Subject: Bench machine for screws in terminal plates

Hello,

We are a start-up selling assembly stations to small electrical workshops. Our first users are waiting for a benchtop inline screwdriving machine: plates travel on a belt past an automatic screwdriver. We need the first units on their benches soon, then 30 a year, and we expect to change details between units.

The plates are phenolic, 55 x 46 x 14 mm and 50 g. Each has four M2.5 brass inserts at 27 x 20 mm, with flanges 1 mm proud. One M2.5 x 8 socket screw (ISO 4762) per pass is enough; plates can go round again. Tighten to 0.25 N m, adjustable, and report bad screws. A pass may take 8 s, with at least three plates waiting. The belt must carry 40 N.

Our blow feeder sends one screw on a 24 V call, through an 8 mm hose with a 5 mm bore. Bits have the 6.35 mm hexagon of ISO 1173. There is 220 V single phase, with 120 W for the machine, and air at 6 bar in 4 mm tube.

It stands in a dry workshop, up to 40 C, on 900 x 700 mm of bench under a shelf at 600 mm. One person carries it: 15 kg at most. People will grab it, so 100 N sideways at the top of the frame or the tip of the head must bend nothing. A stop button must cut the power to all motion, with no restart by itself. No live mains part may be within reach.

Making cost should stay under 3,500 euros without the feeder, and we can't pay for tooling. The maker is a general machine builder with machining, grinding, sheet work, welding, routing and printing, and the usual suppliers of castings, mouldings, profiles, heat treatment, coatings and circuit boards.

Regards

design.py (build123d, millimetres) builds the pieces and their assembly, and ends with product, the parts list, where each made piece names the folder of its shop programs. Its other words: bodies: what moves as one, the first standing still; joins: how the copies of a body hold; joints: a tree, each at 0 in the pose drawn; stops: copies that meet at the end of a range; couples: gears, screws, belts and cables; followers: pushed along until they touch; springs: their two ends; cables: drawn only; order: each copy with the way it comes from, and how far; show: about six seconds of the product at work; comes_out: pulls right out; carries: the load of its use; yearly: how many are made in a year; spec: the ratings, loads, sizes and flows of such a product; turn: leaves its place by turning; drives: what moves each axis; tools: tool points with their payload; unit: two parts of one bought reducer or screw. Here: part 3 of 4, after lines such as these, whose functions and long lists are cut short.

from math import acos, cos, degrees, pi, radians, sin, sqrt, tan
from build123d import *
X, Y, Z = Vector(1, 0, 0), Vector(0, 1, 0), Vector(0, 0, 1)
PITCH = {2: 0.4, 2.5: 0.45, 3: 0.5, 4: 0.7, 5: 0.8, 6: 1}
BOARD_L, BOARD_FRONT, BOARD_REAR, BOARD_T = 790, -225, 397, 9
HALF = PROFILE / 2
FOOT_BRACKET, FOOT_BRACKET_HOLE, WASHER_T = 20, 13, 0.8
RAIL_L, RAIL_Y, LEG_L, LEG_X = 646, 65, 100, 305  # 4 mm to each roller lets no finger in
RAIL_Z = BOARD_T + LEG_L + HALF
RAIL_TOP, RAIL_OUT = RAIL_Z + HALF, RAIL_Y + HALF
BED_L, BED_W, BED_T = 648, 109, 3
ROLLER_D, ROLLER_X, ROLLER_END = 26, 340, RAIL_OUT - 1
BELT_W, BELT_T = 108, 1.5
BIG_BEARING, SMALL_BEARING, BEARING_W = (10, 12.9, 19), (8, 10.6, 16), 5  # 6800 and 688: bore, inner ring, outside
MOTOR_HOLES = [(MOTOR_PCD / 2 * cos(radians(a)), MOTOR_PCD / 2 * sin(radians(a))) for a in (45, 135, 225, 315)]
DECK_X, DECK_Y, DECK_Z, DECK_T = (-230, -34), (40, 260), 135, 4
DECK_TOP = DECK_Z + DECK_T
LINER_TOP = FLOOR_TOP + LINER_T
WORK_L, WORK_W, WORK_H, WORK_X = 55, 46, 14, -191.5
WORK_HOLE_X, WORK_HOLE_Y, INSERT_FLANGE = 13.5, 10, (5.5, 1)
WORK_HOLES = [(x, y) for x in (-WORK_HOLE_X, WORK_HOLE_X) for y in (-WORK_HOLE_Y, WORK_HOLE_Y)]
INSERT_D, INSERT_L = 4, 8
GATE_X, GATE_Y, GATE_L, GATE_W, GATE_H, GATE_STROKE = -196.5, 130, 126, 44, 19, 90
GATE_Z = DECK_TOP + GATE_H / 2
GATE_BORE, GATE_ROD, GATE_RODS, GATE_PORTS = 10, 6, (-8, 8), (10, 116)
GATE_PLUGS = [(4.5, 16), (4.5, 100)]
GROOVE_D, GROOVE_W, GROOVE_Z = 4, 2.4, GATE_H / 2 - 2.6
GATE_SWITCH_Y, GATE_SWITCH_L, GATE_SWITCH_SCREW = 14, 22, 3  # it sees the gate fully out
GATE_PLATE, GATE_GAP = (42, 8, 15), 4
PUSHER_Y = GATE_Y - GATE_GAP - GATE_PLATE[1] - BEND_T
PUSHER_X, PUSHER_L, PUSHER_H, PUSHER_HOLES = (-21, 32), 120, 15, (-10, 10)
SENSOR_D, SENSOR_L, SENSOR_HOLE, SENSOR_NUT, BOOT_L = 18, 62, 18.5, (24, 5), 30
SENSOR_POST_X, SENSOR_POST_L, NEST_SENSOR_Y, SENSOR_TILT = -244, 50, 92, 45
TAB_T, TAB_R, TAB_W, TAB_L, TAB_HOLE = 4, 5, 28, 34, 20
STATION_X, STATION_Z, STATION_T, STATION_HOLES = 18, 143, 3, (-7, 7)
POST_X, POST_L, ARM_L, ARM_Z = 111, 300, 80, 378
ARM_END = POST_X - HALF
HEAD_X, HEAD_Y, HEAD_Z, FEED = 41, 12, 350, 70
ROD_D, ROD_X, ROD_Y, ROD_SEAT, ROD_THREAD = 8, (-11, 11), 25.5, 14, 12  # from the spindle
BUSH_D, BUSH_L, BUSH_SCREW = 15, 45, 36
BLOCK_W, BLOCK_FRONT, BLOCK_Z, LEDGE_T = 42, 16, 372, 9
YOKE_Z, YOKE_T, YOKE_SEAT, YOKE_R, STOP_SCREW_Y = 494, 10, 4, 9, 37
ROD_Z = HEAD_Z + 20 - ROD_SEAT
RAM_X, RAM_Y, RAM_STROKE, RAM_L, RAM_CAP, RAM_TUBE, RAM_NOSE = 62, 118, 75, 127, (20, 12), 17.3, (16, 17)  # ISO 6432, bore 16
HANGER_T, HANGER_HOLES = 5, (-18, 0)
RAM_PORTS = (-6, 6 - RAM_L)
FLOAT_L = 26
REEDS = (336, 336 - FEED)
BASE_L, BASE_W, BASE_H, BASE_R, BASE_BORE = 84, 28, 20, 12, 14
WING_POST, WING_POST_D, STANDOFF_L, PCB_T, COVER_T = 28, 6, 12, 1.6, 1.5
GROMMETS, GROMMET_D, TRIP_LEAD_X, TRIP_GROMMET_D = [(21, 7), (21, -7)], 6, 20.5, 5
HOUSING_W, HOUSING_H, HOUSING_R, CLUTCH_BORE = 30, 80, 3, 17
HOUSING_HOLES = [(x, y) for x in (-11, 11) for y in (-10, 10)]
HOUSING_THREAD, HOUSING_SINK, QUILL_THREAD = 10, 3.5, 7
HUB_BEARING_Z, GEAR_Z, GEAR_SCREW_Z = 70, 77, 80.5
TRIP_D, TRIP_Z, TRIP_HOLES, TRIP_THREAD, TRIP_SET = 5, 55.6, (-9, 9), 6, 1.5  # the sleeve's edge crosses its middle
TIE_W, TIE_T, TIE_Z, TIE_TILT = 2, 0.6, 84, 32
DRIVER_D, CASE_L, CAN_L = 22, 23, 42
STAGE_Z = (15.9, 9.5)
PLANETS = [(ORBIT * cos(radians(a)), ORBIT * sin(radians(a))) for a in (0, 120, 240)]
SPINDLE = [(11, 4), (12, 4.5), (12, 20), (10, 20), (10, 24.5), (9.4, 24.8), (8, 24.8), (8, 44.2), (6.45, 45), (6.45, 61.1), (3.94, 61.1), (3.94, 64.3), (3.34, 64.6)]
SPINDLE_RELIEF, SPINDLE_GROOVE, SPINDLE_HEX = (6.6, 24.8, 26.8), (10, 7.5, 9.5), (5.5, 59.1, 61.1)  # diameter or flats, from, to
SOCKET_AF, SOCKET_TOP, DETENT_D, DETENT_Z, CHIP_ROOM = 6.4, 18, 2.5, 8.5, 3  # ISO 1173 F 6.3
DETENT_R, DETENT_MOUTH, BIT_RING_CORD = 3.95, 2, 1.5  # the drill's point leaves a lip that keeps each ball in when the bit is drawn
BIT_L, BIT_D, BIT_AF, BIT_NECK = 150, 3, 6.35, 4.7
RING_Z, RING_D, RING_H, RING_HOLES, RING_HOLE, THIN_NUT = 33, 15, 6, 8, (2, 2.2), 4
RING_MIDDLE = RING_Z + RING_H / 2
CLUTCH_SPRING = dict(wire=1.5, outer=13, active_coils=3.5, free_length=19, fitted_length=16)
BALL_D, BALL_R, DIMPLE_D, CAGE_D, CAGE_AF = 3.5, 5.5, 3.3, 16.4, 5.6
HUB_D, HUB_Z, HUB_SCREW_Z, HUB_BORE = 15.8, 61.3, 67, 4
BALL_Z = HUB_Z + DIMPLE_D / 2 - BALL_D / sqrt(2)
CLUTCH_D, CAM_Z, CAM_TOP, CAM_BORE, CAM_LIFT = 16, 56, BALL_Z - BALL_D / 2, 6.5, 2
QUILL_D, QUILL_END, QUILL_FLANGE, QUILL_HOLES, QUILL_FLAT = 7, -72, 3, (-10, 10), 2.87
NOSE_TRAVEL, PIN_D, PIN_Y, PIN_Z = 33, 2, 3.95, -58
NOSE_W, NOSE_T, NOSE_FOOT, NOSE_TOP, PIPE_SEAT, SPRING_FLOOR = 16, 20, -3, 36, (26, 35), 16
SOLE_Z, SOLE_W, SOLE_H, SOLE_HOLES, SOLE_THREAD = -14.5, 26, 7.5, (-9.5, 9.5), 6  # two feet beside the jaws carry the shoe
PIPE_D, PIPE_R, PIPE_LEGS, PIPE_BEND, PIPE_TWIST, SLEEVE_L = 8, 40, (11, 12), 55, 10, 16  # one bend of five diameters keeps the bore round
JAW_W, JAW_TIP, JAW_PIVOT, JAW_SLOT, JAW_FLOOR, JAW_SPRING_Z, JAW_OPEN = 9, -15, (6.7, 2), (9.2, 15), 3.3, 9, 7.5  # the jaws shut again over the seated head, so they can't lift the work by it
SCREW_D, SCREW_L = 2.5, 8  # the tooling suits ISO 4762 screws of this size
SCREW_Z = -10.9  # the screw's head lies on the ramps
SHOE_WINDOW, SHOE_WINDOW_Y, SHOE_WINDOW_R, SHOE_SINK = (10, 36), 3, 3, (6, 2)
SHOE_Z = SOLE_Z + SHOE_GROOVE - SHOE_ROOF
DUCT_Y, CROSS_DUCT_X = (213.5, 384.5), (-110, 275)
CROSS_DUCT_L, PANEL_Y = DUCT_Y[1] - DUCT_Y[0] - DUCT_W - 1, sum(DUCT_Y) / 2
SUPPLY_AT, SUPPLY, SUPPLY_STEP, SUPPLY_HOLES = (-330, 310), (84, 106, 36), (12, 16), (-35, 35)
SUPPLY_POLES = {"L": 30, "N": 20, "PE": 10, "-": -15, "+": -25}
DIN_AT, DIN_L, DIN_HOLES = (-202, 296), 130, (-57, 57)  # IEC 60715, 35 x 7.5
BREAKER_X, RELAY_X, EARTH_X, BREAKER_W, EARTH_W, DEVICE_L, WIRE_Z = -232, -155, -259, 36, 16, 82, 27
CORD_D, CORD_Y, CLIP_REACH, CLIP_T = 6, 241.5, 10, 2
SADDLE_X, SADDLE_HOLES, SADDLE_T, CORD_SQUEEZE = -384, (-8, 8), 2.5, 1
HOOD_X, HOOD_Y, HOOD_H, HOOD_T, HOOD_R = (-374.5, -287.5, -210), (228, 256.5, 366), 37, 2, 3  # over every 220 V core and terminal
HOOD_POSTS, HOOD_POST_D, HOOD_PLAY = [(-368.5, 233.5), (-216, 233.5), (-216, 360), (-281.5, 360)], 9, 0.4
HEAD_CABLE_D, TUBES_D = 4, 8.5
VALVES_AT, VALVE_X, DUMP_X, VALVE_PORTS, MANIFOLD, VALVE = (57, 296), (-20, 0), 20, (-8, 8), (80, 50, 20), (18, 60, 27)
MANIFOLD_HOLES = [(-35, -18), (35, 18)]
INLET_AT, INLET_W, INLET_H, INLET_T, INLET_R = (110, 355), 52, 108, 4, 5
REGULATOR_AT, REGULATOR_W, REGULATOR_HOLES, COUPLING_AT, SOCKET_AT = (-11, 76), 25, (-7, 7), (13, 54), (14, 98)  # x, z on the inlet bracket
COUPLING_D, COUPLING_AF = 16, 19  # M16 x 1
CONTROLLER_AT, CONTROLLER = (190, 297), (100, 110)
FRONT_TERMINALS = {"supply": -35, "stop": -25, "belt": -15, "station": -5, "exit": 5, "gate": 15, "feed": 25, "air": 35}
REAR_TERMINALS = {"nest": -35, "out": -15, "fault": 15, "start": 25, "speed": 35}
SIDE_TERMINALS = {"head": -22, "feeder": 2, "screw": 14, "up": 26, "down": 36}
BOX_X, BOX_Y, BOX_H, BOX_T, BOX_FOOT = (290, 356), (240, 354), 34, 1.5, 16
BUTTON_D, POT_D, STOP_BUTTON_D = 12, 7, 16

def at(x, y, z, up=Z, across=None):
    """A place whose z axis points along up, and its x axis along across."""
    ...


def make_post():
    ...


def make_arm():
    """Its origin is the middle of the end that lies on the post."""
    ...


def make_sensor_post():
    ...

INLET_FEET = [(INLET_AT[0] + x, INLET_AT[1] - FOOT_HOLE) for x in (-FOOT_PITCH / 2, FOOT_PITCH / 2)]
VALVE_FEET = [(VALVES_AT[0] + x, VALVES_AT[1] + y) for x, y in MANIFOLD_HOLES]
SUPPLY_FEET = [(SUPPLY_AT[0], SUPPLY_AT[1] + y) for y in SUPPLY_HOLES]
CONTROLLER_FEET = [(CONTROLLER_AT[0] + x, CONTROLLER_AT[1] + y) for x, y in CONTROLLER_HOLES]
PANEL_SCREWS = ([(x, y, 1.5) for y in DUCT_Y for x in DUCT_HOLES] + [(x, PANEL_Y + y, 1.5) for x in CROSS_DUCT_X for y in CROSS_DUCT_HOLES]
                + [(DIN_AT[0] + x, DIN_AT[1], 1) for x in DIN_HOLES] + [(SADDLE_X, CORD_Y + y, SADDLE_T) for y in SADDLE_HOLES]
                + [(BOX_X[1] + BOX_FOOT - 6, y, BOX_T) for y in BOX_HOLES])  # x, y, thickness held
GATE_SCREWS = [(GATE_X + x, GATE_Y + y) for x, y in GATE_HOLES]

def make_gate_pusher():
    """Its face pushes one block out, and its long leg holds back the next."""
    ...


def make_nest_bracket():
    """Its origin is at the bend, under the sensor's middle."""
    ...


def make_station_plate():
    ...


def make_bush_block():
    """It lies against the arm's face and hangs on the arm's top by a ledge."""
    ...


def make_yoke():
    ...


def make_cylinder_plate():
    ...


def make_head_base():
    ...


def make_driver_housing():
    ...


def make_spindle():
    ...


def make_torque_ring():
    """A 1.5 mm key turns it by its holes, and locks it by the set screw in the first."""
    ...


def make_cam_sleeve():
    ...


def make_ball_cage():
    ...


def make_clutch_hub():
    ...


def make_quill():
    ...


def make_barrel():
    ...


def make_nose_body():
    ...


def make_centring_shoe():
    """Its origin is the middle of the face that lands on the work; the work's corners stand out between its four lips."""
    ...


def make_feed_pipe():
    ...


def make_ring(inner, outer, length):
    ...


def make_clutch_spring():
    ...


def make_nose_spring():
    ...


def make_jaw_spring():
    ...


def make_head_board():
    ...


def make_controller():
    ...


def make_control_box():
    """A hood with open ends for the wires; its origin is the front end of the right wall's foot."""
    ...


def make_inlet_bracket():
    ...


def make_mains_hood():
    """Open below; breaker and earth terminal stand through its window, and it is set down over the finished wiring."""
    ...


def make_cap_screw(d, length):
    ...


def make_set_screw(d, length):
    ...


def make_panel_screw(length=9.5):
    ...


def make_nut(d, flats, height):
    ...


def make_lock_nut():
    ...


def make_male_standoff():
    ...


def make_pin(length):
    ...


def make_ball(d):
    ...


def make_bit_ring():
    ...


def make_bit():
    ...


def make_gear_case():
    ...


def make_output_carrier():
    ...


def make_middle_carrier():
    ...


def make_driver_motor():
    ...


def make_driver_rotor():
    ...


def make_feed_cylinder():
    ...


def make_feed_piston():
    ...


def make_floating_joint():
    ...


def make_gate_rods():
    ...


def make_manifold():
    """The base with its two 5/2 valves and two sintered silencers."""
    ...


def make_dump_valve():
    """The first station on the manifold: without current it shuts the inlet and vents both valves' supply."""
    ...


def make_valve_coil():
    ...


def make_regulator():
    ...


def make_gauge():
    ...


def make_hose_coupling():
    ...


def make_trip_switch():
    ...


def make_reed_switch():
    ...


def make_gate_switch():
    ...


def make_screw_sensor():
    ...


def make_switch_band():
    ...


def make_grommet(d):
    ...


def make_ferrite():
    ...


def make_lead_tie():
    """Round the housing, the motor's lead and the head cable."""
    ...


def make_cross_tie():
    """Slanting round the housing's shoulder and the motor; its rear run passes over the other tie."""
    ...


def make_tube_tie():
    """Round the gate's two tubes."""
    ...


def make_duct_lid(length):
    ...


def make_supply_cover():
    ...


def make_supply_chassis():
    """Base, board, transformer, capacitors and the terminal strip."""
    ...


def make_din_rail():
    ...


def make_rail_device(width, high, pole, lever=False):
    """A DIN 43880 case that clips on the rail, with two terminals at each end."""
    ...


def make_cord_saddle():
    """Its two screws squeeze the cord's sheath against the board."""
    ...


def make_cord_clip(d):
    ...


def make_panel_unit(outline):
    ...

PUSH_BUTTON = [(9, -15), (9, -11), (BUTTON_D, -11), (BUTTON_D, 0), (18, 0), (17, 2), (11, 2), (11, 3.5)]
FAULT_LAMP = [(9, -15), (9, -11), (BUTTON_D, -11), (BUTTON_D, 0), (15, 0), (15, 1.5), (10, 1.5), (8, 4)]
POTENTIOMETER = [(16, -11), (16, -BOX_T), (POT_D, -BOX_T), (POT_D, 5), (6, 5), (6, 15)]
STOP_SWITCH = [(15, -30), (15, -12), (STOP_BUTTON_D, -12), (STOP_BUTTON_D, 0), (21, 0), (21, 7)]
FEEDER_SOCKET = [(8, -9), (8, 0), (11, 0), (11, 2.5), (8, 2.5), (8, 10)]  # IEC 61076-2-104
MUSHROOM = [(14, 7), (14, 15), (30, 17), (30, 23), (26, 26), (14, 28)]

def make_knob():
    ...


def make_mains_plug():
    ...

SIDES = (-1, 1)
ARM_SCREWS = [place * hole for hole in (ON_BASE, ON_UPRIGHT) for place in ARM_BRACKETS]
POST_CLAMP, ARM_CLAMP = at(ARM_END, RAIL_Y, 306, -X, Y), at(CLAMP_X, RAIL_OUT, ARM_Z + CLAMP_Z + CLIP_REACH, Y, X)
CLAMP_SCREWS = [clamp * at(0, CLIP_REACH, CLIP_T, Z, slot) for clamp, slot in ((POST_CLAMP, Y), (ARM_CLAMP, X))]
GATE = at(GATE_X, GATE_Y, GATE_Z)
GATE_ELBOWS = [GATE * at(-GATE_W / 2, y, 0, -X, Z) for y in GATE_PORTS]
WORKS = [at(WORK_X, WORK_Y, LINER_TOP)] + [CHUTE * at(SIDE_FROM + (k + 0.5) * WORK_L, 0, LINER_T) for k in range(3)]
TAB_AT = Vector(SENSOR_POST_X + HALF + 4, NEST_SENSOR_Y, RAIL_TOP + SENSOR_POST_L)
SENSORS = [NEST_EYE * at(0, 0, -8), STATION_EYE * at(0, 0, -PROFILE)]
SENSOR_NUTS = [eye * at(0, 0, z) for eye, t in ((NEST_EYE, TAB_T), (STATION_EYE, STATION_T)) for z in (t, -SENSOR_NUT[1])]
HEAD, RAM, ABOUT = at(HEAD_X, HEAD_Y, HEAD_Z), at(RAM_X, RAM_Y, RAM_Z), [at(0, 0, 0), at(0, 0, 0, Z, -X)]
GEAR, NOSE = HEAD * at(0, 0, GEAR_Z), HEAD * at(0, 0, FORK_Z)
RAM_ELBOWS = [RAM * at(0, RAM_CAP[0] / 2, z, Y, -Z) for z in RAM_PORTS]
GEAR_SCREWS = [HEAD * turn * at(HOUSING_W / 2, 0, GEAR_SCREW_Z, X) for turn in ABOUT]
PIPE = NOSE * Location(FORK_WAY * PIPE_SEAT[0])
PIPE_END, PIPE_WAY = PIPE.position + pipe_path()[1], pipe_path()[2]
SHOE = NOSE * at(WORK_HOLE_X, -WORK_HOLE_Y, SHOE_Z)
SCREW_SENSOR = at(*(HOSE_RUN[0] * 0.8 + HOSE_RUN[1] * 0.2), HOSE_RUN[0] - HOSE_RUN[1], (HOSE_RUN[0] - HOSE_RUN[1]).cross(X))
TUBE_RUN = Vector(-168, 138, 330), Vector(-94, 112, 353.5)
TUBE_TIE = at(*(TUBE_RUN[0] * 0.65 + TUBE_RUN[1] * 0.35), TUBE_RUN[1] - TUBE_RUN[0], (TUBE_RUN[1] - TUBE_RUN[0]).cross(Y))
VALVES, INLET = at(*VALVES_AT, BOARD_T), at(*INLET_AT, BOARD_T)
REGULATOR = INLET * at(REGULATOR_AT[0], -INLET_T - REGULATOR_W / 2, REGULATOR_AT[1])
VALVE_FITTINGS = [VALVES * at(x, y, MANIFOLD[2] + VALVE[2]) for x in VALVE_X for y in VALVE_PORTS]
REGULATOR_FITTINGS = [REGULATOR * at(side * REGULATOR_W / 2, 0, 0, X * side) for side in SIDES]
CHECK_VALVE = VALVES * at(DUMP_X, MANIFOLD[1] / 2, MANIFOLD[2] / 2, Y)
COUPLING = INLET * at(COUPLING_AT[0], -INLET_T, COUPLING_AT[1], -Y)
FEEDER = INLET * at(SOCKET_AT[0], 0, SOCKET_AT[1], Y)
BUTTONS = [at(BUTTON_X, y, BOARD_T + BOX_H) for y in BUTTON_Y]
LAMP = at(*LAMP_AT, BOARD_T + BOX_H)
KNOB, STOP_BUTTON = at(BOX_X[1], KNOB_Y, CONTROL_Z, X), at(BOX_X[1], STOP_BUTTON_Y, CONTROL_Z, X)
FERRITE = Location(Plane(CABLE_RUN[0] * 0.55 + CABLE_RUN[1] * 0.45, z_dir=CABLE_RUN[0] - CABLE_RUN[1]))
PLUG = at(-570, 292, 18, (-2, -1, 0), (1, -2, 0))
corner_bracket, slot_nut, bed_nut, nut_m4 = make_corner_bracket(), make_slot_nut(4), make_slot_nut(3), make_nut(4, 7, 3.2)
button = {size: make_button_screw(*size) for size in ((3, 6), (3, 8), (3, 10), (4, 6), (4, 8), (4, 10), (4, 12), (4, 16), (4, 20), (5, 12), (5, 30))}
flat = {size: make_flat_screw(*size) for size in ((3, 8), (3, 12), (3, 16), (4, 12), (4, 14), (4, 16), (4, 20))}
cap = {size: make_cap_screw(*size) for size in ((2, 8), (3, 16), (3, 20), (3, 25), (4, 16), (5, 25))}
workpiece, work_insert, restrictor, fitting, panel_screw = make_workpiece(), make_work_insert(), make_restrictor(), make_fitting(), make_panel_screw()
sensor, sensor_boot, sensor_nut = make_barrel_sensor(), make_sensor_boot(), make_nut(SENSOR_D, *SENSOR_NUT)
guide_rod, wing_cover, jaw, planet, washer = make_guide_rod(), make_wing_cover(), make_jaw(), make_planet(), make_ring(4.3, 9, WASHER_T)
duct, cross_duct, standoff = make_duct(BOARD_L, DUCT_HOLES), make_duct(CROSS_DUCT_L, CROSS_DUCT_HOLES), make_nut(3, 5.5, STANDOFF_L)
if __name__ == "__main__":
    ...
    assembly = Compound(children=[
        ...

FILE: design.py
        GATE * make_gate_rods(),  # Gate rods-1
        *[GATE * at(x, y, GATE_H / 2) * make_set_screw(4, 4) for x, y in GATE_PLUGS],  # Gate plug
        GATE * at(0, GATE_SWITCH_Y, GROOVE_Z) * make_gate_switch(),  # Gate switch-1
        GATE * at(0, GATE_SWITCH_Y + GATE_SWITCH_SCREW, GROOVE_Z - GROOVE_D / 2 + 4.1) * make_set_screw(2, 4),  # Gate switch screw-1
        *[at(x, y, DECK_TOP + GATE_H - 3) * cap[3, 25] for x, y in GATE_SCREWS],  # Gate screw
        *[at(x, y, DECK_Z, -Z) * make_ring(3.2, 7, 0.5) for x, y in GATE_SCREWS],  # Gate washer
        *[at(x, y, DECK_Z - 0.5, -Z) * make_lock_nut() for x, y in GATE_SCREWS],  # Gate nut
        at(GATE_X, PUSHER_Y, GATE_Z) * make_gate_pusher(),  # Gate pusher-1
        *[at(GATE_X + x, PUSHER_Y, GATE_Z, -Y) * flat[3, 8] for x in PUSHER_HOLES],  # Pusher screw
        *[place * restrictor for place in GATE_ELBOWS + RAM_ELBOWS],  # Restrictor
        *[place * workpiece for place in WORKS],  # Workpiece
        *[place * at(x, y, WORK_H) * work_insert for place in WORKS for x, y in WORK_HOLES],  # Work insert
        at(SENSOR_POST_X, RAIL_Y, RAIL_TOP) * make_sensor_post(),  # Sensor post-1
        Location(TAB_AT) * make_nest_bracket(),  # Nest bracket-1
        at(SENSOR_POST_X, RAIL_Y, TAB_AT.Z + TAB_T) * button[5, 12],  # Nest bracket screw-1
        at(STATION_X, RAIL_OUT + STATION_T, RAIL_Z, -Y) * make_station_plate(),  # Station plate-1
        *[place * sensor for place in SENSORS],  # Part sensor
        *[place * at(0, 0, SENSOR_L) * sensor_boot for place in SENSORS],  # Sensor boot
        *[place * sensor_nut for place in SENSOR_NUTS],  # Sensor nut

        at(POST_X, RAIL_Y, RAIL_TOP) * make_post(),  # Post-1
        at(ARM_END, RAIL_Y, ARM_Z) * make_arm(),  # Arm-1
        at(POST_X + HALF, RAIL_Y, ARM_Z, X) * make_ring(5.3, 10, 1),  # Arm washer-1
        at(POST_X + HALF + 1, RAIL_Y, ARM_Z, X) * button[5, 30],  # Arm bolt-1
        *[place * button[4, 10] for place in ARM_SCREWS[:2] + [CLAMP_SCREWS[1] * at(0, 0, WASHER_T)]],  # Arm screw
        POST_CLAMP * make_cord_clip(HEAD_CABLE_D),  # Cable clamp-1
        ARM_CLAMP * make_cord_clip(TUBES_D),  # Tube clamp-1
        CLAMP_SCREWS[0] * at(0, 0, WASHER_T) * button[4, 8],  # Bracket screw-21
        TUBE_TIE * make_tube_tie(),  # Tube tie-1
        at(HEAD_X, HEAD_Y, BLOCK_Z) * make_bush_block(),  # Bush block-1
        *[at(HEAD_X + x, HEAD_Y + ROD_Y, BLOCK_Z) * make_ring(ROD_D + 0.03, BUSH_D, BUSH_L) for x in ROD_X],  # Ball bush
        *[at(HEAD_X + x, HEAD_Y + ROD_Y + BUSH_D / 2 + 10, BLOCK_Z + BUSH_SCREW, Y) * make_set_screw(4, 10) for x in ROD_X],  # Set screw
        RAM * make_cylinder_plate(),  # Cylinder plate-1
        RAM * make_feed_cylinder(),  # Feed cylinder-1
        RAM * make_feed_piston(),  # Feed piston-1
        RAM * at(0, 0, HANGER_T) * make_nut(RAM_NOSE[0], 22, 6),  # Cylinder nut-1
        *[at(RAM_X, RAM_Y, z) * make_reed_switch() for z in REEDS],  # Reed switch
        *[at(RAM_X, RAM_Y, z) * make_switch_band() for z in REEDS],  # Switch band
        at(RAM_X, RAM_Y, YOKE_Z - FLOAT_L) * make_floating_joint(),  # Floating joint-1
        *[at(RAM_X, RAM_Y, z) * make_nut(6, 10, 3) for z in (YOKE_Z - FLOAT_L - 3, YOKE_Z + YOKE_T)],  # Joint nut
        at(HEAD_X, HEAD_Y, YOKE_Z) * make_yoke(),  # Yoke-1
        at(HEAD_X, HEAD_Y + STOP_SCREW_Y, BLOCK_Z + BUSH_L + FEED + 25) * make_set_screw(4, 25),  # Stop screw-1
        at(HEAD_X, HEAD_Y + STOP_SCREW_Y, YOKE_Z + YOKE_T) * nut_m4,  # Nut-5
        *[at(HEAD_X + x, HEAD_Y + ROD_Y, ROD_Z) * guide_rod for x in ROD_X],  # Guide rod
        *[at(HEAD_X + x, HEAD_Y + ROD_Y, z, up) * cap[4, 16] for z, up in ((HEAD_Z, -Z), (YOKE_Z + YOKE_T, Z)) for x in ROD_X],  # Rod screw

        HEAD * make_head_base(),  # Head base-1
        *[HEAD * at(x, y, 0) * make_grommet(GROMMET_D) for x, y in GROMMETS],  # Grommet
        HEAD * at(TRIP_LEAD_X, 0, 0) * make_grommet(TRIP_GROMMET_D),  # Small grommet-1
        HEAD * make_driver_housing(),  # Driver housing-1
        *[HEAD * at(x, y, HOUSING_SINK, -Z) * cap[3, 25] for x, y in HOUSING_HOLES],  # Housing screw
        HEAD * at(WING_POST, 0, STANDOFF_L + PCB_T, -Z) * make_head_board(),  # Head board-1
        *[HEAD * turn * at(WING_POST, 0, 0) * make_male_standoff() for turn in ABOUT],  # Wing standoff
        *[HEAD * turn * at(0, 0, -COVER_T) * wing_cover for turn in ABOUT],  # Wing cover
        *[HEAD * turn * at(WING_POST, 0, -COVER_T, -Z) * button[3, 6] for turn in ABOUT],  # Cover screw
        GEAR * make_gear_case(),  # Gear case-1
        GEAR * make_output_carrier(),  # Output carrier-1
        GEAR * make_middle_carrier(),  # Middle carrier-1
        *[GEAR * at(x, y, z) * planet for z in STAGE_Z for x, y in PLANETS],  # Planet
        GEAR * at(0, 0, CASE_L) * make_driver_motor(),  # Driver motor-1
        GEAR * make_driver_rotor(),  # Driver rotor-1
        *[place * button[3, 8] for place in GEAR_SCREWS + [HEAD * at(x, 0, -QUILL_FLANGE, -Z) for x in QUILL_HOLES]],  # Head screw
        HEAD * at(HOUSING_W / 2, 0, TRIP_Z, X) * make_trip_switch(),  # Trip switch-1
        *[HEAD * at(HOUSING_W / 2 + 3, y, TRIP_Z, X) * cap[2, 8] for y in TRIP_HOLES],  # Trip switch screw
        HEAD * at(0, 0, TIE_Z) * make_lead_tie(),  # Lead tie-1
        *[HEAD * turn * at(0, 0, BASE_H + HOUSING_H) * make_cross_tie() for turn in ABOUT],  # Cross tie
        FERRITE * make_ferrite(),  # Ferrite-1
        HEAD * make_spindle(),  # Spindle-1
        HEAD * at(0, 0, BASE_H + BEARING_W) * make_ring(8.1, 12, 2),  # Spindle spacer-1
        HEAD * at(0, 0, BASE_H + BEARING_W + 2) * make_nut(8, 13, THIN_NUT),  # Spindle nut-1
        HEAD * make_torque_ring(),  # Torque ring-1
        HEAD * at(-7, 0, RING_MIDDLE, -X) * make_set_screw(3, 3),  # Torque ring screw-1
        HEAD * at(0, 0, RING_Z + RING_H) * make_ring(8.1, 14, 1),  # Spring plate-1

        HEAD * at(0, 0, CAM_Z - CLUTCH_SPRING["fitted_length"]) * make_clutch_spring(),  # Clutch spring-1
        HEAD * make_cam_sleeve(),  # Cam sleeve-1
        HEAD * make_ball_cage(),  # Ball cage-1
        *[HEAD * at(0, side * BALL_R, BALL_Z) * make_ball(BALL_D) for side in SIDES],  # Clutch ball
        HEAD * make_clutch_hub(),  # Clutch hub-1
        HEAD * at(0, 0, HUB_BEARING_Z + BEARING_W) * make_ring(13.5, 15.9, GEAR_Z - HUB_BEARING_Z - BEARING_W),  # Hub spacer-1
        HEAD * at(7.5, 0, HUB_SCREW_Z, X) * make_set_screw(3, 6),  # Hub screw-1
        HEAD * at(0, 0, SOCKET_TOP) * make_bit(),  # Bit-1
        *[HEAD * at(0, side * DETENT_R, DETENT_Z) * make_ball(DETENT_D) for side in SIDES],  # Bit ball
        HEAD * at(0, 0, DETENT_Z) * make_bit_ring(),  # Bit ring-1
        HEAD * make_quill(),  # Quill-1
        HEAD * make_barrel(),  # Barrel-1
        HEAD * at(-6, PIN_Y, PIN_Z, X) * make_pin(12),  # Barrel pin-1
        NOSE * at(0, 0, SPRING_FLOOR) * make_nose_spring(),  # Nose spring-1
        NOSE * make_nose_body(),  # Nose body-1
        *[NOSE * turn * jaw for turn in ABOUT],  # Jaw
        *[NOSE * turn * at(-NOSE_W / 2, *JAW_PIVOT, X) * make_pin(NOSE_W) for turn in ABOUT],  # Jaw pin
        *[NOSE * turn * at(0, JAW_FLOOR, JAW_SPRING_Z, Y) * make_jaw_spring() for turn in ABOUT],  # Jaw spring
        SHOE * make_centring_shoe(),  # Centring shoe-1
        *[NOSE * at(x, 0, SHOE_Z + SHOE_SINK[1], -Z) * button[3, 8] for x in SOLE_HOLES],  # Shoe screw
        NOSE * at(0, 0, SCREW_Z) * make_cap_screw(SCREW_D, SCREW_L),  # Work screw-1
        PIPE * make_feed_pipe(),  # Feed pipe-1
        at(*(PIPE_END - PIPE_WAY * (SLEEVE_L / 2)), PIPE_WAY) * make_ring(PIPE_D - 0.5, 10, SLEEVE_L),  # Hose sleeve-1
        SCREW_SENSOR * make_screw_sensor(),  # Screw sensor-1

        *[at(0, y, BOARD_T) * duct for y in DUCT_Y],  # Duct
        *[at(0, y, BOARD_T) * make_duct_lid(BOARD_L) for y in DUCT_Y],  # Duct lid
        *[at(x, PANEL_Y, BOARD_T, Z, Y) * cross_duct for x in CROSS_DUCT_X],  # Cross duct
        *[at(x, PANEL_Y, BOARD_T, Z, Y) * make_duct_lid(CROSS_DUCT_L) for x in CROSS_DUCT_X],  # Cross duct lid
        *[at(x, y, BOARD_T + held) * panel_screw for x, y, held in PANEL_SCREWS],  # Panel screw
        at(*SUPPLY_AT, BOARD_T) * make_supply_chassis(),  # Power supply-1
        at(*SUPPLY_AT, BOARD_T) * make_supply_cover(),  # Power supply cover-1
        *[at(x, y, 0, -Z) * flat[3, 12] for x, y in SUPPLY_FEET],  # Supply screw
        at(*DIN_AT, BOARD_T) * make_din_rail(),  # Mounting rail-1
        at(BREAKER_X, DIN_AT[1], BOARD_T) * make_rail_device(BREAKER_W, 68, 10, lever=True),  # Breaker-1
        at(RELAY_X, DIN_AT[1], BOARD_T) * make_rail_device(36, 64, 10),  # Safety relay-1
        at(EARTH_X, DIN_AT[1], BOARD_T) * make_rail_device(EARTH_W, 44, 4),  # Earth terminal-1
        at(SADDLE_X, CORD_Y, BOARD_T) * make_cord_saddle(),  # Cord clamp-1
        at(0, 0, BOARD_T) * make_mains_hood(),  # Mains hood-1
        *[at(x, y, BOARD_T + HOOD_H) * make_panel_screw(45) for x, y in HOOD_POSTS],  # Hood screw
        PLUG * make_mains_plug(),  # Mains plug-1
        VALVES * make_manifold(),  # Valve manifold-1
        VALVES * at(DUMP_X, 0, MANIFOLD[2]) * make_dump_valve(),  # Dump valve-1
        *[VALVES * at(x, -VALVE[1] / 2, MANIFOLD[2] + 1) * make_valve_coil() for x in (*VALVE_X, DUMP_X)],  # Valve coil
        *[at(x, y, 0, -Z) * flat[4, 14] for x, y in VALVE_FEET + INLET_FEET],  # Air part screw
        *[place * fitting for place in VALVE_FITTINGS + REGULATOR_FITTINGS],  # Fitting
        CHECK_VALVE * fitting,  # Check valve-1
        INLET * make_inlet_bracket(),  # Inlet bracket-1
        REGULATOR * make_regulator(),  # Filter regulator-1
        REGULATOR * at(0, -REGULATOR_W / 2, 0, -Y) * make_gauge(),  # Gauge-1
        *[INLET * at(REGULATOR_AT[0] + x, 0, REGULATOR_AT[1], Y) * button[3, 8] for x in REGULATOR_HOLES],  # Regulator screw
        COUPLING * make_hose_coupling(),  # Hose coupling-1
        COUPLING * at(0, 0, -INLET_T, -Z) * make_nut(COUPLING_D, COUPLING_AF, 4),  # Coupling nut-1
        FEEDER * make_panel_unit(FEEDER_SOCKET),  # Feeder socket-1
        FEEDER * at(0, 0, -INLET_T, -Z) * make_nut(8, 10, 2.5),  # Feeder socket nut-1
        at(*CONTROLLER_AT, BOARD_T + STANDOFF_L) * make_controller(),  # Controller-1
        *[at(x, y, BOARD_T) * standoff for x, y in CONTROLLER_FEET],  # Standoff
        *[at(x, y, 0, -Z) * flat[3, 16] for x, y in CONTROLLER_FEET],  # Standoff screw
        *[at(x, y, BOARD_T + STANDOFF_L + PCB_T) * button[3, 6] for x, y in CONTROLLER_FEET],  # Controller screw
        at(BOX_X[1], BOX_Y[0], BOARD_T) * make_control_box(),  # Control box-1
        *[place * make_panel_unit(PUSH_BUTTON) for place in BUTTONS],  # Push button
        LAMP * make_panel_unit(FAULT_LAMP),  # Fault lamp-1
        *[place * at(0, 0, -BOX_T, -Z) * make_nut(12, 15, 3) for place in BUTTONS + [LAMP]],  # Panel nut
        KNOB * make_panel_unit(POTENTIOMETER),  # Potentiometer-1
        KNOB * make_nut(POT_D, 10, 2),  # Potentiometer nut-1
        KNOB * make_knob(),  # Speed knob-1
        STOP_BUTTON * make_panel_unit(STOP_SWITCH),  # Emergency stop-1
        STOP_BUTTON * make_panel_unit(MUSHROOM),  # Emergency stop head-1
        STOP_BUTTON * at(0, 0, -BOX_T, -Z) * make_nut(STOP_BUTTON_D, 19, 4),  # Emergency stop nut-1
    ])


# Bill of materials, wiring and order

def made(folder, material, finish, *threads):
    return {"folder": folder, "material": material, "finish": finish, **({"threads": threads} if threads else {})}


def standard(name, finish="zinc steel", **more):
    return {"bought": name, "finish": finish, **more}


def unit(name, material, finish, grams, *threads, **more):
    return {"bought": name, "material": material, "finish": finish, "grams": grams, "threads": threads, **more}


def thread(d, start, along, length, pitch=None, male=False):
    return {"male": male, "d": d, "pitch": pitch or PITCH[d], "from": Vector(start), "to": Vector(start) + along * length}


def each(name, first, last=None):
    """Copies first to last, or 1 to first."""
    return [f"{name}-{k}" for k in (range(first, last + 1) if last else range(1, first + 1))]


def one(*names):
    return [f"{name}-1" for name in names]


def bearing(size, k):
    return [f"Bearing {size} inner ring-{k}", f"Bearing {size} outer ring-{k}"]


def put(copies, way=None, travel=40, **more):
    return {"put": [copies] if isinstance(copies, str) else copies, **({"from": way, "travel": travel} if way else {}), **more}


def screw_in(name, places, first=1, travel=12):
    """One step for each direction in which these screws go in."""
    ways = {}
    for k, place in enumerate(places, first):
        ways.setdefault(tuple(round(v, 6) for v in place.z_axis.direction), []).append(f"{name}-{k}")
    return [put(copies, way, travel) for way, copies in ways.items()]


def spot(place, x=0, y=0, z=0):
    return (place * Location((x, y, z))).position


def cable(d, finish, corners, radius=None, body="frame", moving=0):
    """A cable along straights between corners, bent with radius or as gently as they allow; its first moving corners ride on body."""
    points = [Vector(p) for p in corners]
    legs = [b - a for a, b in zip(points, points[1:])]
    turns = [0, *[tan(radians(a.get_angle(b)) / 2) for a, b in zip(legs, legs[1:])], 0]
    room = [leg.length / max(a + b, 0.001) for leg, a, b in zip(legs, turns, turns[1:])]
    way = [(points[0], legs[0].normalized(), 0)]
    for k in range(1, len(legs)):
        reach = turns[k] * min(room[k - 1], room[k], radius or 1000)
        way += [(points[k] + leg.normalized() * side * reach, leg.normalized(), k) for side, leg in zip(SIDES, legs[k - 1:])]
    way.append((points[-1], legs[-1].normalized(), len(legs)))
    way = [here for here, after in zip(way, way[1:]) if (after[0] - here[0]).length > 0.05] + way[-1:]
    return {"d": d, "finish": finish, "through": [[body if k < moving or not moving else "frame", p, along] for p, along, k in way]}


def wire(d, finish, *corners):
    return cable(d, finish, corners, 3.3 * d)


def cores(count, finish, *corners):
    """Single cores of 1.2 mm that run side by side."""
    return [wire(1.2, finish, *[Vector(p) + Vector(0.9, 0.9, 0.9) * (k - (count - 1) / 2) for p in corners]) for k in range(count)]


def to_front(x, terminal, z=WIRE_Z):
    """From the slot at x along the front duct to the controller."""
    end = CONTROLLER_AT[0] + FRONT_TERMINALS[terminal]
    return [(x, DUCT_Y[0], z), (end, DUCT_Y[0], WIRE_Z), (end, CONTROLLER_AT[1] - CONTROLLER[1] / 2 + 2, WIRE_Z)]


def to_rear(terminal):
    end = CONTROLLER_AT[0] + REAR_TERMINALS[terminal]
    return [(end, DUCT_Y[1], WIRE_Z), (end, CONTROLLER_AT[1] + CONTROLLER[1] / 2 - 2, WIRE_Z)]


def to_side(terminal, lead):
    x, y = CONTROLLER_AT[0] - CONTROLLER[0] / 2 + 2, CONTROLLER_AT[1] + SIDE_TERMINALS[terminal]
    return [(x - lead, y, WIRE_Z), (x, y, WIRE_Z)]


def to_supply(pole, z):
    x, y = SUPPLY_AT[0] + SUPPLY_POLES[pole], SUPPLY_AT[1] - (SUPPLY[1] + SUPPLY_STEP[0]) / 2
    return [(x, y, z), (x, y, BOARD_T + SUPPLY_STEP[1] - 4)]


def to_fitting(place, lead):
    return [spot(place, z=16 + lead), spot(place, z=5)]


def to_tag(place):
    return [spot(place, 0, y, 2.7) for y in (45, 15)]


def from_elbow(place, lead):
    return [spot(place, 7, 0, 8), spot(place, 18 + lead, 0, 8)]


def from_device(x, side, lead):
    return [(x, DIN_AT[1] + side * (DEVICE_L / 2 - 7), WIRE_Z), (x, DIN_AT[1] + side * (DEVICE_L / 2 + lead), WIRE_Z)]


def to_arm(lower):
    """One of the gate's two tubes: through their tie and the clamp on the arm, and off to the rear."""
    apart = TUBE_TIE.x_axis.direction * -lower
    return [*[p + apart for p in (TUBE_RUN[0], TUBE_TIE.position, TUBE_RUN[1])], (-30, 92, 370 - lower),
            *[spot(ARM_CLAMP, x, lower, TUBES_D / 2 + 1 + out) for x, out in ((-20, 0), (-6, 0), (6, 0), (19, 0), (15, 30 - lower))]]


def from_sensor(place, lead):
    return [spot(place, z=SENSOR_L + 1), spot(place, z=SENSOR_L + BOOT_L + lead)]


def hinge(name, on, place, axis, **more):
    return {"name": name, "type": "hinge", "on": on, "moves": name, "at": place, "axis": axis, **more}


def slide(name, on, moves, place, axis, travel, **more):
    return {"name": name, "type": "slide", "on": on, "moves": moves, "at": place, "axis": axis, "range": [0, travel], **more}


EXTRUSION, PLATE, SHEET = "aluminium 6063-T6", "aluminium 6061-T6", "aluminium 5052-H32"
BLACK, GREY, RED, BLUE, BROWN, EARTH = "black rubber", "#a9a9a6 plastic", "#b02018 plastic", "#1668b0 plastic", "#5a3420 plastic", "#3c5a1e plastic"
BELT_MOTOR = "planetary gear motor 28 mm, 24 V 0.6 A, 100 rpm, 0.6 N m"
DRIVER = "planetary gear motor 22 mm, 24 V 2.5 A, two stages 16:1, 1000 rpm, 0.4 N m"
GATE_CYLINDER = "twin-rod air cylinder 10 x 90, 94 N at 6 bar"
FEED_CYLINDER = "round air cylinder ISO 6432 16 x 75, flat end, magnetic piston, 121 N at 6 bar"
PART_SENSOR = "diffuse photoelectric sensor M18 with background suppression, NPN, 24 V 0.5 W"  # both set to 54 mm: beyond the work, short of the nest's pale liner
POWER_SUPPLY = "enclosed power supply 220 V to 24 V 120 W, 5 A"
VALVE_UNIT = "manifold with two 5/2 solenoid valves and a 3/2 NC soft-start and dump valve, M5, 24 V 2.5 W each, with silencers"
EMERGENCY_STOP = "latching mushroom emergency switch for a 16 mm hole, 2 NC, 24 V 3 A"
PLANET_BODIES = [f"planet {k}" for k in range(1, 7)]
BELT_TURN = degrees(2 / (ROLLER_D + BELT_T))  # of the roller, for each mm of belt
WORK_TOP = RAIL_TOP + BED_T + BELT_T + WORK_H
TO_STATION = Vector(HEAD_X + WORK_HOLE_X - WORK_X, 0, WORK_TOP - WORK_H - LINER_TOP)  # the work drops off the lip and rides the belt
APPROACH = SHOE.position.Z - WORK_TOP  # until the shoe rests on the work
BIT_TIP = spot(HEAD, z=SOCKET_TOP - BIT_L)
BIT_OVER_SEAT = 1.4  # the bit's tip over the screw's bearing face
DRIVEN = BIT_TIP.Z - WORK_TOP - INSERT_FLANGE[1] - BIT_OVER_SEAT  # feed at which the screw is tight
SCREW_RUN = SCREW_Z - SHOE_Z - INSERT_FLANGE[1]  # from the jaws' ramps to its seat
SCREW_CLEAR = SCREW_RUN + NOSE_TRAVEL - (DRIVEN - APPROACH)  # where the bit has pushed it at the end of the nose's travel
RUN_DOWN = 360 * SCREW_RUN / PITCH[SCREW_D]

product = {
    "name": "Inline automatic screwdriving machine",
    "yearly": 30,
    "pieces": {
        "Base board": made("base_board", "plywood", "#dcd8dc paint"),
        "Front rail": made("front_rail", EXTRUSION, "aluminium"),
        "Rear rail": made("rear_rail", EXTRUSION, "aluminium"),
        "Cross member": made("cross_member", EXTRUSION, "aluminium"),
        "Leg": made("leg", EXTRUSION, "aluminium"),
        "Post": made("post", EXTRUSION, "aluminium"),
        "Arm": made("arm", PLATE, "aluminium"),
        "Sensor post": made("sensor_post", EXTRUSION, "aluminium"),
        "Bed": made("bed", SHEET, "aluminium"),
        "Drive plate": made("drive_plate", PLATE, "aluminium"),
        "Idler plate": made("idler_plate", PLATE, "aluminium"),
        "Motor flange": made("motor_flange", SHEET, "aluminium"),
        "Drive roller": made("drive_roller", PLATE, "#6c706e anodised"),
        "Idler roller": made("idler_roller", PLATE, "#6c706e anodised"),
        "Idler shaft": made("idler_shaft", "stainless steel 303", "stainless steel"),
        "Deck": made("deck", SHEET, "#c3c8cb paint"),
        "Pillar": made("pillar", PLATE, "aluminium"),
        "Chute floor": made("chute_floor", "stainless steel 304", "stainless steel"),
        "Front chute side": made("front_chute_side", PLATE, "aluminium"),
        "Rear chute side": made("rear_chute_side", PLATE, "aluminium"),
        "Cheek": made("cheek", SHEET, "aluminium"),
        "Strut": made("strut", SHEET, "aluminium"),
        "End stop": made("end_stop", PLATE, "aluminium"),
        "Pusher guide": made("pusher_guide", "acetal (POM)", "white plastic"),
        "Gate pusher": made("gate_pusher", SHEET, "aluminium"),
        "Nest bracket": made("nest_bracket", SHEET, "aluminium"),
        "Station plate": made("station_plate", SHEET, "aluminium"),
        "Chute liner": made("chute_liner", "PTFE", "#d6d8d6 plastic"),
        "Bush block": made("bush_block", PLATE, "aluminium"),
        "Cylinder plate": made("cylinder_plate", SHEET, "aluminium"),
        "Yoke": made("yoke", PLATE, "aluminium", thread(4, (0, STOP_SCREW_Y, 0), Z, YOKE_T)),
        "Guide rod": made("guide_rod", "hardened shaft steel", "ground steel"),
        "Head base": made("head_base", PLATE, "#121212 paint"),
        "Driver housing": made("driver_housing", PLATE, "#121212 paint"),
        "Wing cover": made("wing_cover", SHEET, "#121212 paint"),
        "Head board": made("head_board", "FR4", "green"),
        "Spindle": made("spindle", "alloy steel 42CrMo4", "blackened steel", thread(8, (0, 0, SPINDLE_RELIEF[2]), Z, SPINDLE[7][1] - SPINDLE_RELIEF[2], 1, True)),
        "Torque ring": made("torque_ring", "alloy steel 42CrMo4", "blackened steel", thread(8, (0, 0, RING_Z), Z, RING_H, 1)),
        "Clutch spring": made("clutch_spring", "spring steel", "steel"),
        "Cam sleeve": made("cam_sleeve", "tool steel O1", "blackened steel"),
        "Ball cage": made("ball_cage", "tool steel O1", "blackened steel"),
        "Clutch hub": made("clutch_hub", "alloy steel 42CrMo4", "blackened steel"),
        "Quill": made("quill", "stainless steel 420", "stainless steel"),
        "Barrel": made("barrel", "phosphor bronze", "nickel"),
        "Nose spring": made("nose_spring", "spring steel", "steel"),
        "Nose body": made("nose_body", "aluminium 7075-T6", "#6c706e anodised"),
        "Jaw": made("jaw", "tool steel O1", "blackened steel"),
        "Jaw spring": made("jaw_spring", "spring steel", "steel"),
        "Centring shoe": made("centring_shoe", "PC", "clear"),
        "Feed pipe": made("feed_pipe", "stainless steel 304", "stainless steel"),
        "Inlet bracket": made("inlet_bracket", SHEET, "aluminium"),
        "Controller": made("controller", "FR4", "green"),
        "Control box": made("control_box", "steel DC01", "#d2d0c4 paint"),
        "Mains hood": made("mains_hood", "ABS V0", "#8c8c8a plastic"),

        "End screw": standard("ISO4762 M5x25"),
        "Bracket screw": standard("ISO7380 M4x8"),
        "Board bolt": standard("ISO10642 M4x20"),
        "Foot bolt": standard("ISO10642 M4x16"),
        "Earth screw": standard("ISO7380 M4x6"),
        "Washer": standard("ISO7089 M4"),
        "Nut": standard("ISO4032 M4"),
        "Bed screw": standard("ISO10642 M3x8"),
        "Plate screw": standard("ISO7380 M4x12"),
        "Hanger screw": standard("ISO7380 M4x12"),
        "Ledge screw": standard("ISO7380 M4x16"),
        "Arm screw": standard("ISO7380 M4x10"),
        "Arm bolt": standard("ISO7380 M5x30"),
        "Arm washer": standard("ISO7089 M5"),
        "Flange screw": standard("ISO7380 M4x20"),
        "Large washer": unit("large washer ISO7093 M4, 12 x 1", "steel", "zinc steel", 0.8),
        "Torque sleeve": unit("round spacer M4 x 8, bore 4.3, outside 8, steel", "steel", "zinc steel", 2.2),
        "Torque bush": unit("rubber grommet for a 12 mm hole, 12 x 8, 3 mm panel", "rubber", BLACK, 1.03),
        "Motor screw": standard("ISO10642 M3x8"),
        "Set screw": standard("ISO4026 M4x10"),
        "Tension screw": standard("ISO4762 M3x20"),
        "Exit sensor screw": standard("ISO4762 M3x16"),
        "Pillar screw": standard("ISO10642 M4x12"),
        "Chute screw": standard("ISO7380 M3x8"),
        "Strut screw": standard("ISO7380 M3x10"),
        "Deck screw": standard("ISO7380 M4x12"),
        "Gate screw": standard("ISO4762 M3x25", "blackened steel"),
        "Gate washer": standard("ISO7089 M3"),
        "Gate nut": standard("ISO10511 M3"),
        "Gate plug": standard("ISO4026 M4x4", "blackened steel"),
        "Gate switch screw": standard("ISO4026 M2x4"),
        "Pusher screw": standard("ISO10642 M3x8"),
        "Work screw": unit("the customer's socket head screw M2.5 x 8", "steel", "blackened steel", 0.5),
        "Shoe screw": standard("ISO7380 M3x8"),  # with a polyamide locking patch, DIN 267-28, at 0.12 N m over the patch's drag
        "Nest bracket screw": standard("ISO7380 M5x12"),
        "Joint nut": standard("ISO4035 M6"),
        "Stop screw": standard("ISO4026 M4x25"),
        "Rod screw": standard("ISO4762 M4x16"),
        "Housing screw": standard("ISO4762 M3x25", "blackened steel"),
        "Cover screw": standard("ISO7380 M3x6", "blackened steel"),
        "Head screw": standard("ISO7380 M3x8", "blackened steel"),
        "Trip switch screw": standard("ISO4762 M2x8", "blackened steel"),
        "Spindle nut": standard("ISO4035 M8x1"),
        "Torque ring screw": standard("ISO4026 M3x3"),  # its brass tip locks the ring on the spindle's thread
        "Hub screw": standard("ISO4026 M3x6"),
        "Clutch ball": standard("BALL 3.5", "steel"),
        "Bit ball": standard("BALL 2.5", "steel"),
        "Bit ring": unit("elastic ring 8 x 1.6, NBR 90 Shore, drawn as stretched in its groove", "rubber NBR", BLACK, 0.1),
        "Barrel pin": unit("coiled spring pin ISO 8750 2 x 12", "spring steel", "steel", 0.2),
        "Jaw pin": unit("coiled spring pin ISO 8750 2 x 16", "spring steel", "steel", 0.2),
        "Panel screw": standard("TAPPING 3.5x9.5"),
        "Hood screw": standard("TAPPING 3.5x45"),
        "Supply screw": standard("ISO10642 M3x12"),
        "Air part screw": standard("ISO10642 M4x14"),
        "Regulator screw": standard("ISO7380 M3x8"),
        "Standoff screw": standard("ISO10642 M3x16"),
        "Controller screw": standard("ISO7380 M3x6"),
        "Bearing 6800 inner ring": standard("BEARING 6800", "steel"),
        "Bearing 6800 outer ring": standard("BEARING 6800", "steel"),
        "Bearing 688 inner ring": standard("BEARING 688", "steel"),
        "Bearing 688 outer ring": standard("BEARING 688", "steel"),
        "Slot nut": unit("T-slot nut for profile 20, slot 6, M4, with sprung ball", "mild steel", "zinc steel", 2, thread(4, (0, 0, 1.3), -Z, 4.4)),
        "Bed nut": unit("T-slot nut for profile 20, slot 6, M3, with sprung ball", "mild steel", "zinc steel", 2, thread(3, (0, 0, 1.3), -Z, 4.4)),
        "Corner bracket": unit("die-cast corner bracket 28 x 28 for profile 20", "aluminium", "aluminium", 12),
        "Foot bracket": unit("die-cast corner bracket 20 x 20 for profile 20", "aluminium", "aluminium", 7),
        "Earth tag": unit("ring terminal M4, bare", "copper", "tin", 1),
        "Toothed washer": unit("toothed lock washer DIN 6797 A 4.3", "spring steel", "zinc steel", 0.1),
        "Idler shim": unit("shim ring 8 x 10.5 x 1", "steel", "steel", 0.3),
        "Spindle spacer": unit("spacer ring 8 x 12 x 2", "steel", "steel", 1),
        "Hub spacer": unit("spacer ring 13.5 x 15.9 x 2, for the outer ring of a 688 bearing", "steel", "steel", 0.9),
        "Spring plate": unit("shim ring DIN 988 8 x 14 x 1", "steel", "steel", 0.8),
        "Standoff": unit("hexagon standoff M3 x 12, tapped through", "brass", "brass", 2, thread(3, (0, 0, 0), Z, STANDOFF_L)),
        "Wing standoff": unit("hexagon standoff M3 x 12, male and female", "brass", "brass", 2.5, thread(3, (0, 0, 0), Z, 6), thread(3, (0, 0, STANDOFF_L), Z, 6, male=True)),
        "Belt": unit("endless PVC conveyor belt 108 x 1.5 x 1438", "rubber", "#16382a rubber", 280),  # drawn at its working stretch of 0.25%, with the idler in the middle of its slots
        # The customer supplies the workpieces with their four inserts. The machine screws the rear one at the tail; the work turned round, or the shoe on its other holes, brings the others under the bit.
        "Workpiece": unit("the customer's terminal plate 55 x 46 x 14", "phenolic laminate", "#a8643c plastic", 47, prop=True),
        "Work insert": unit("flanged press-in insert M2.5 x 8, knurled", "brass", "blackened steel", 0.7, thread(SCREW_D, (0, 0, INSERT_FLANGE[1]), -Z, INSERT_FLANGE[1] + INSERT_L), prop=True),
        "Belt motor": unit(BELT_MOTOR, "steel", "zinc steel", 150, *[thread(3, (x, y, 0), -Z, 6) for x, y in MOTOR_HOLES]),
        "Belt motor shaft": unit(BELT_MOTOR, "steel C45", "steel", 6),
        "Gear case": unit(DRIVER, "steel", "steel", 34, *[thread(3, way * (DRIVER_D / 2) + Z * (GEAR_SCREW_Z - GEAR_Z), -way, 5) for way in (X, -X)]),
        "Output carrier": unit(DRIVER, "steel", "steel", 5),
        "Middle carrier": unit(DRIVER, "steel", "steel", 4),
        "Planet": unit(DRIVER, "steel", "steel", 0.7),
        "Driver motor": unit(DRIVER, "steel", "zinc steel", 65),
        "Driver rotor": unit(DRIVER, "steel and copper", "copper", 35),
        "Bit": unit("power bit ISO 1173 E 6.3, hexagon 2, 150 long", "tool steel", "steel", 13),
        "Ball bush": unit("linear ball bush 8 x 15 x 45, long, 431 N", "bearing steel", "ground steel", 31),
        "Gate cylinder": unit(GATE_CYLINDER, "aluminium", "#e6e6de paint", 220, *[thread(5, (-GATE_W / 2, y, 0), X, 5) for y in GATE_PORTS],
                              *[thread(4, (x, y, GATE_H / 2), -Z, 4) for x, y in GATE_PLUGS]),
        "Gate rods": unit(GATE_CYLINDER, "stainless steel and aluminium", "aluminium", 65, *[thread(3, (x, -GATE_GAP - GATE_PLATE[1], 0), Y, 6.5) for x in PUSHER_HOLES]),
        "Feed cylinder": unit(FEED_CYLINDER, "stainless steel 304 and aluminium", "aluminium", 85, thread(RAM_NOSE[0], (0, 0, 0), Z, RAM_NOSE[1], 1.5, True),
                              *[thread(5, (0, RAM_CAP[0] / 2, z), -Y, 5) for z in RAM_PORTS]),
        "Feed piston": unit(FEED_CYLINDER, "stainless steel", "chrome", 40, thread(6, (0, 0, RAM_STROKE + 22), Z, 16, male=True)),
        "Cylinder nut": unit("cylinder nut M16 x 1.5", "steel", "zinc steel", 10, thread(RAM_NOSE[0], (0, 0, 0), Z, 6, 1.5)),
        "Floating joint": unit("floating joint M6 for a 16 mm cylinder", "steel", "zinc steel", 25, thread(6, (0, 0, 0), Z, 10), thread(6, (0, 0, FLOAT_L), Z, 17, male=True)),
        "Restrictor": unit("push-in elbow M5 with one-way flow restrictor, 4 mm tube", "brass and PBT", "black plastic", 8, thread(5, (0, 0, 0), -Z, 4, male=True)),
        "Fitting": unit("push-in pneumatic fitting M5, 4 mm tube, straight", "brass", "nickel", 5, thread(5, (0, 0, 0), -Z, 4, male=True)),
        "Check valve": unit("push-in check valve M5, 4 mm tube", "brass", "nickel", 6, thread(5, (0, 0, 0), -Z, 4, male=True)),
        "Valve manifold": unit(VALVE_UNIT, "aluminium", "aluminium", 285, thread(5, (DUMP_X, MANIFOLD[1] / 2, MANIFOLD[2] / 2), -Y, 6), *[thread(4, (x, y, 0), Z, 9) for x, y in MANIFOLD_HOLES],
                               *[thread(5, (x, y, MANIFOLD[2] + VALVE[2]), -Z, 6) for x in VALVE_X for y in VALVE_PORTS]),
        "Valve coil": unit(VALVE_UNIT, "PA6 over copper", "black plastic", 45),
        "Dump valve": unit(VALVE_UNIT, "aluminium", "aluminium", 55),
        "Gauge": unit("back-entry pressure gauge 23, 0 to 10 bar, M5", "brass and ABS", "black plastic", 12, thread(5, (0, 0, 0), -Z, 4, male=True)),
        "Filter regulator": unit("miniature filter regulator M5, 0.5 to 7 bar", "aluminium and PC", GREY, 90, *[thread(5, way * (REGULATOR_W / 2), -way, 6) for way in (X, -X, -Y)],
                                 *[thread(3, (x, REGULATOR_W / 2, 0), -Y, 7) for x in REGULATOR_HOLES]),
        "Hose coupling": unit("push-in bulkhead union M16 x 1, 8 mm tube, full bore", "brass", "nickel", 40, thread(COUPLING_D, (0, 0, 0), -Z, 22, 1, True)),
        "Coupling nut": unit("bulkhead nut M16 x 1", "brass", "nickel", 4, thread(COUPLING_D, (0, 0, 0), Z, 4, 1)),
        "Hose sleeve": unit("polyurethane hose sleeve for 8 mm tube, 16 long", "TPU", BLUE, 0.5),
        "Feeder socket": unit("panel connector M8, 3 poles, 24 V, with lead", "brass and PA6", "nickel", 6, thread(8, (0, 0, 0), -Z, 9, 0.5, True)),
        "Feeder socket nut": unit("panel nut M8 x 0.5", "brass", "nickel", 0.8, thread(8, (0, 0, 0), Z, 2.5, 0.5)),
        "Panel nut": unit("panel nut M12 x 1", "brass", "nickel", 2, thread(12, (0, 0, 0), Z, 3, 1)),
        "Part sensor": unit(PART_SENSOR, "ABS", "#c87814 plastic", 30, thread(SENSOR_D, (0, 0, 0), Z, 45, 1, True)),
        "Sensor boot": unit(PART_SENSOR, "PVC", BLACK, 2),
        "Sensor nut": unit("sensor nut M18 x 1", "PA6", "black plastic", 1.5, thread(SENSOR_D, (0, 0, 0), Z, SENSOR_NUT[1], 1)),
        "Exit sensor": unit("miniature diffuse photoelectric sensor, NPN, 24 V 0.5 W", "ABS", "black plastic", 10),
        "Trip switch": unit("inductive proximity switch 5 mm with slotted flange, 1 mm range, NPN, 24 V 0.2 W", "PBT", "black plastic", 3),
        "Reed switch": unit("reed switch for round cylinders, 24 V", "PBT", "black plastic", 4),
        "Gate switch": unit("reed switch for a 4 mm C-slot, 24 V", "PBT", GREY, 2, thread(2, (0, GATE_SWITCH_SCREW, GROOVE_D / 2), -Z, GROOVE_D)),
        "Screw sensor": unit("inductive ring sensor that clamps on an 8 mm hose, NPN, 24 V 0.3 W", "PBT", "black plastic", 12),
        "Switch band": unit("switch mounting band for a 16 mm cylinder", "PA6", "black plastic", 0.3, flexible=True),
        "Grommet": unit("grommet for a 6 mm hole, 3 mm wall", "rubber", BLACK, 0.2),
        "Small grommet": unit("grommet for a 5 mm hole, 3 mm wall", "rubber", BLACK, 0.1),
        "Ferrite": unit("ferrite sleeve for a 4 mm cable", "ferrite and PVC", "black plastic", 8),
        "Lead tie": unit("cable tie 2 x 150", "PA6", "white plastic", 0.2),
        "Cross tie": unit("cable tie 2 x 140", "PA6", "white plastic", 0.2),
        "Tube tie": unit("cable tie 2 x 60", "PA6", "white plastic", 0.1),
        "Duct": unit("slotted wiring duct 25 x 40, 790 long", "PVC", GREY, 110),
        "Duct lid": unit("wiring duct lid 25, 790 long", "PVC", GREY, 40, flexible=True),
        "Cross duct": unit("slotted wiring duct 25 x 40, 145 long", "PVC", GREY, 20),
        "Cross duct lid": unit("wiring duct lid 25, 145 long", "PVC", GREY, 8, flexible=True),
        "Power supply": unit(POWER_SUPPLY, "aluminium and FR4", "#3a3c44 plastic", 260, *[thread(3, (0, y, 0), Z, 4) for y in SUPPLY_HOLES]),
        "Power supply cover": unit(POWER_SUPPLY, "aluminium", "aluminium", 50),
        "Mounting rail": unit("top-hat rail IEC 60715 35 x 7.5, 130 long", "steel", "zinc steel", 48),
        "Breaker": unit("circuit breaker with switch, 2 poles, 230 V C6, rail clip", "PA6 V0", "white plastic", 200),
        "Safety relay": unit("safety relay 24 V 2 W, contacts 6 A, manual reset, rail clip", "PA6 V0", "#d8b820 plastic", 150),
        "Earth terminal": unit("earth terminal block, 4 wires, rail clip", "PA6 V0", EARTH, 40),
        "Cord clamp": unit("nylon saddle clamp 6 mm, two screws", "PA6", "black plastic", 1),
        "Cable clamp": unit("nylon cable clamp 4 mm", "PA6", "black plastic", 0.7),
        "Tube clamp": unit("nylon cable clamp 8.5 mm", "PA6", "white plastic", 1),
        "Mains plug": unit("mains plug CEE 7/7, 250 V 16 A, with earth", "PVC", "black plastic", 50),
        "Push button": unit("panel push button 12 mm, 1 NO, 24 V", "stainless steel", "stainless steel", 8, thread(BUTTON_D, (0, 0, 0), -Z, 11, 1, True)),
        "Fault lamp": unit("panel lamp for a 12 mm hole, red LED, 24 V 0.5 W", "PA6", RED, 4, thread(BUTTON_D, (0, 0, 0), -Z, 11, 1, True)),
        "Potentiometer": unit("potentiometer 16 mm, 10 k, 6 mm shaft", "steel", "zinc steel", 7, thread(POT_D, (0, 0, -BOX_T), Z, 6.5, 0.75, True)),
        "Potentiometer nut": unit("panel nut M7 x 0.75", "steel", "zinc steel", 0.7, thread(POT_D, (0, 0, 0), Z, 2, 0.75)),
        "Speed knob": unit("control knob 20 mm for a knurled 6 mm shaft", "aluminium", "aluminium", 7),
        "Emergency stop": unit(EMERGENCY_STOP, "PA6", "#d2d0c4 plastic", 14, thread(STOP_BUTTON_D, (0, 0, 0), -Z, 12, 1, True)),
        "Emergency stop head": unit(EMERGENCY_STOP, "PA6", "#c8321e plastic", 6),
        "Emergency stop nut": unit("panel nut M16 x 1", "PA6", "black plastic", 1, thread(STOP_BUTTON_D, (0, 0, 0), Z, 4, 1)),
    },

    "bodies": {
        "frame": one("Base board"),
        "belt": one("Drive roller", "Belt motor shaft", "Set screw") + each("Bearing 6800 inner ring", 2),
        "idler": one("Idler roller") + each("Bearing 688 outer ring", 2),
        "gate": one("Gate rods", "Gate pusher") + each("Pusher screw", 2),
        "head": [*one("Head base", "Driver housing", "Head board", "Gear case", "Hub spacer", "Driver motor", "Trip switch", "Lead tie", "Quill", "Yoke", "Stop screw", "Floating joint", "Feed piston", "Small grommet"),
                 *each("Housing screw", 4), *each("Wing standoff", 2), *each("Wing cover", 2), *each("Cover screw", 2), *each("Head screw", 4), *each("Trip switch screw", 2),
                 *each("Grommet", 2), *each("Cross tie", 2), *each("Guide rod", 2), *each("Rod screw", 4), *each("Joint nut", 2), "Nut-5", "Bearing 6800 outer ring-3", "Bearing 688 outer ring-3"],
        "spindle": [*one("Spindle", "Spindle spacer", "Spring plate", "Clutch spring", "Ball cage", "Clutch hub", "Hub screw", "Output carrier", "Bit", "Bit ring"),
                    *one("Spindle nut", "Torque ring", "Torque ring screw"), *each("Clutch ball", 2), *each("Bit ball", 2), "Bearing 6800 inner ring-3", "Bearing 688 inner ring-3"],
        "clutch": one("Cam sleeve"),
        "middle carrier": one("Middle carrier"),
        "rotor": one("Driver rotor"),
        **{body: [copy] for body, copy in zip(PLANET_BODIES, each("Planet", 6))},
        "nose": one("Nose body", "Barrel", "Barrel pin", "Nose spring", "Feed pipe", "Hose sleeve", "Centring shoe") + each("Jaw pin", 2) + each("Jaw spring", 2) + each("Shoe screw", 2),
        "rear jaw": ["Jaw-1"],
        "front jaw": ["Jaw-2"],
        "screw": one("Work screw"),
        "work": one("Workpiece") + each("Work insert", 4),
    },
    # Set screws, the spindle nut and all screws of head, gate pusher and belt motor go in with medium threadlocker; the shoe's screws go in dry, as it cracks PC.
    "joins": [
        *[[ring, "Drive roller-1", "press"] for ring in each("Bearing 6800 inner ring", 2)],
        ["Bearing 6800 outer ring-2", "Drive plate-2", "glue"],  # retaining compound: this bearing locates the roller, and the front one floats
        ["Bearing 6800 outer ring-3", "Driver housing-1", "press"],
        ["Bearing 688 inner ring-3", "Clutch hub-1", "press"],
        *[[ring, "Idler roller-1", "press"] for ring in each("Bearing 688 outer ring", 2)],
        *[[copy, "Nose body-1", "press"] for copy in one("Barrel") + each("Jaw pin", 2)],
        *[[f"Switch band-{k}", copy, "tie"] for k in (1, 2) for copy in ("Feed cylinder-1", f"Reed switch-{k}")],
        ["Barrel pin-1", "Barrel-1", "press"],
        ["Feed pipe-1", "Nose body-1", "glue"],
        ["Hose sleeve-1", "Feed pipe-1", "press"],  # stretched over pipe and hose
        *[[insert, f"Workpiece-{k // len(WORK_HOLES) + 1}", "press"] for k, insert in enumerate(each("Work insert", len(WORKS) * len(WORK_HOLES)))],
        ["Speed knob-1", "Potentiometer-1", "press"],
        *[[copy, "Chute liner-1", "rests"] for copy in each("Workpiece", 2, 4)],  # each also leans on the one below
        *[[copy, "Driver housing-1", "tie"] for copy in one("Lead tie") + each("Cross tie", 2)],
        *[[f"{duct} lid-{k}", f"{duct}-{k}", "snap"] for duct in ("Duct", "Cross duct") for k in (1, 2)],
        *[[copy, "Mounting rail-1", "clamp"] for copy in one("Breaker", "Safety relay", "Earth terminal")],  # by their own sprung latches
    ],
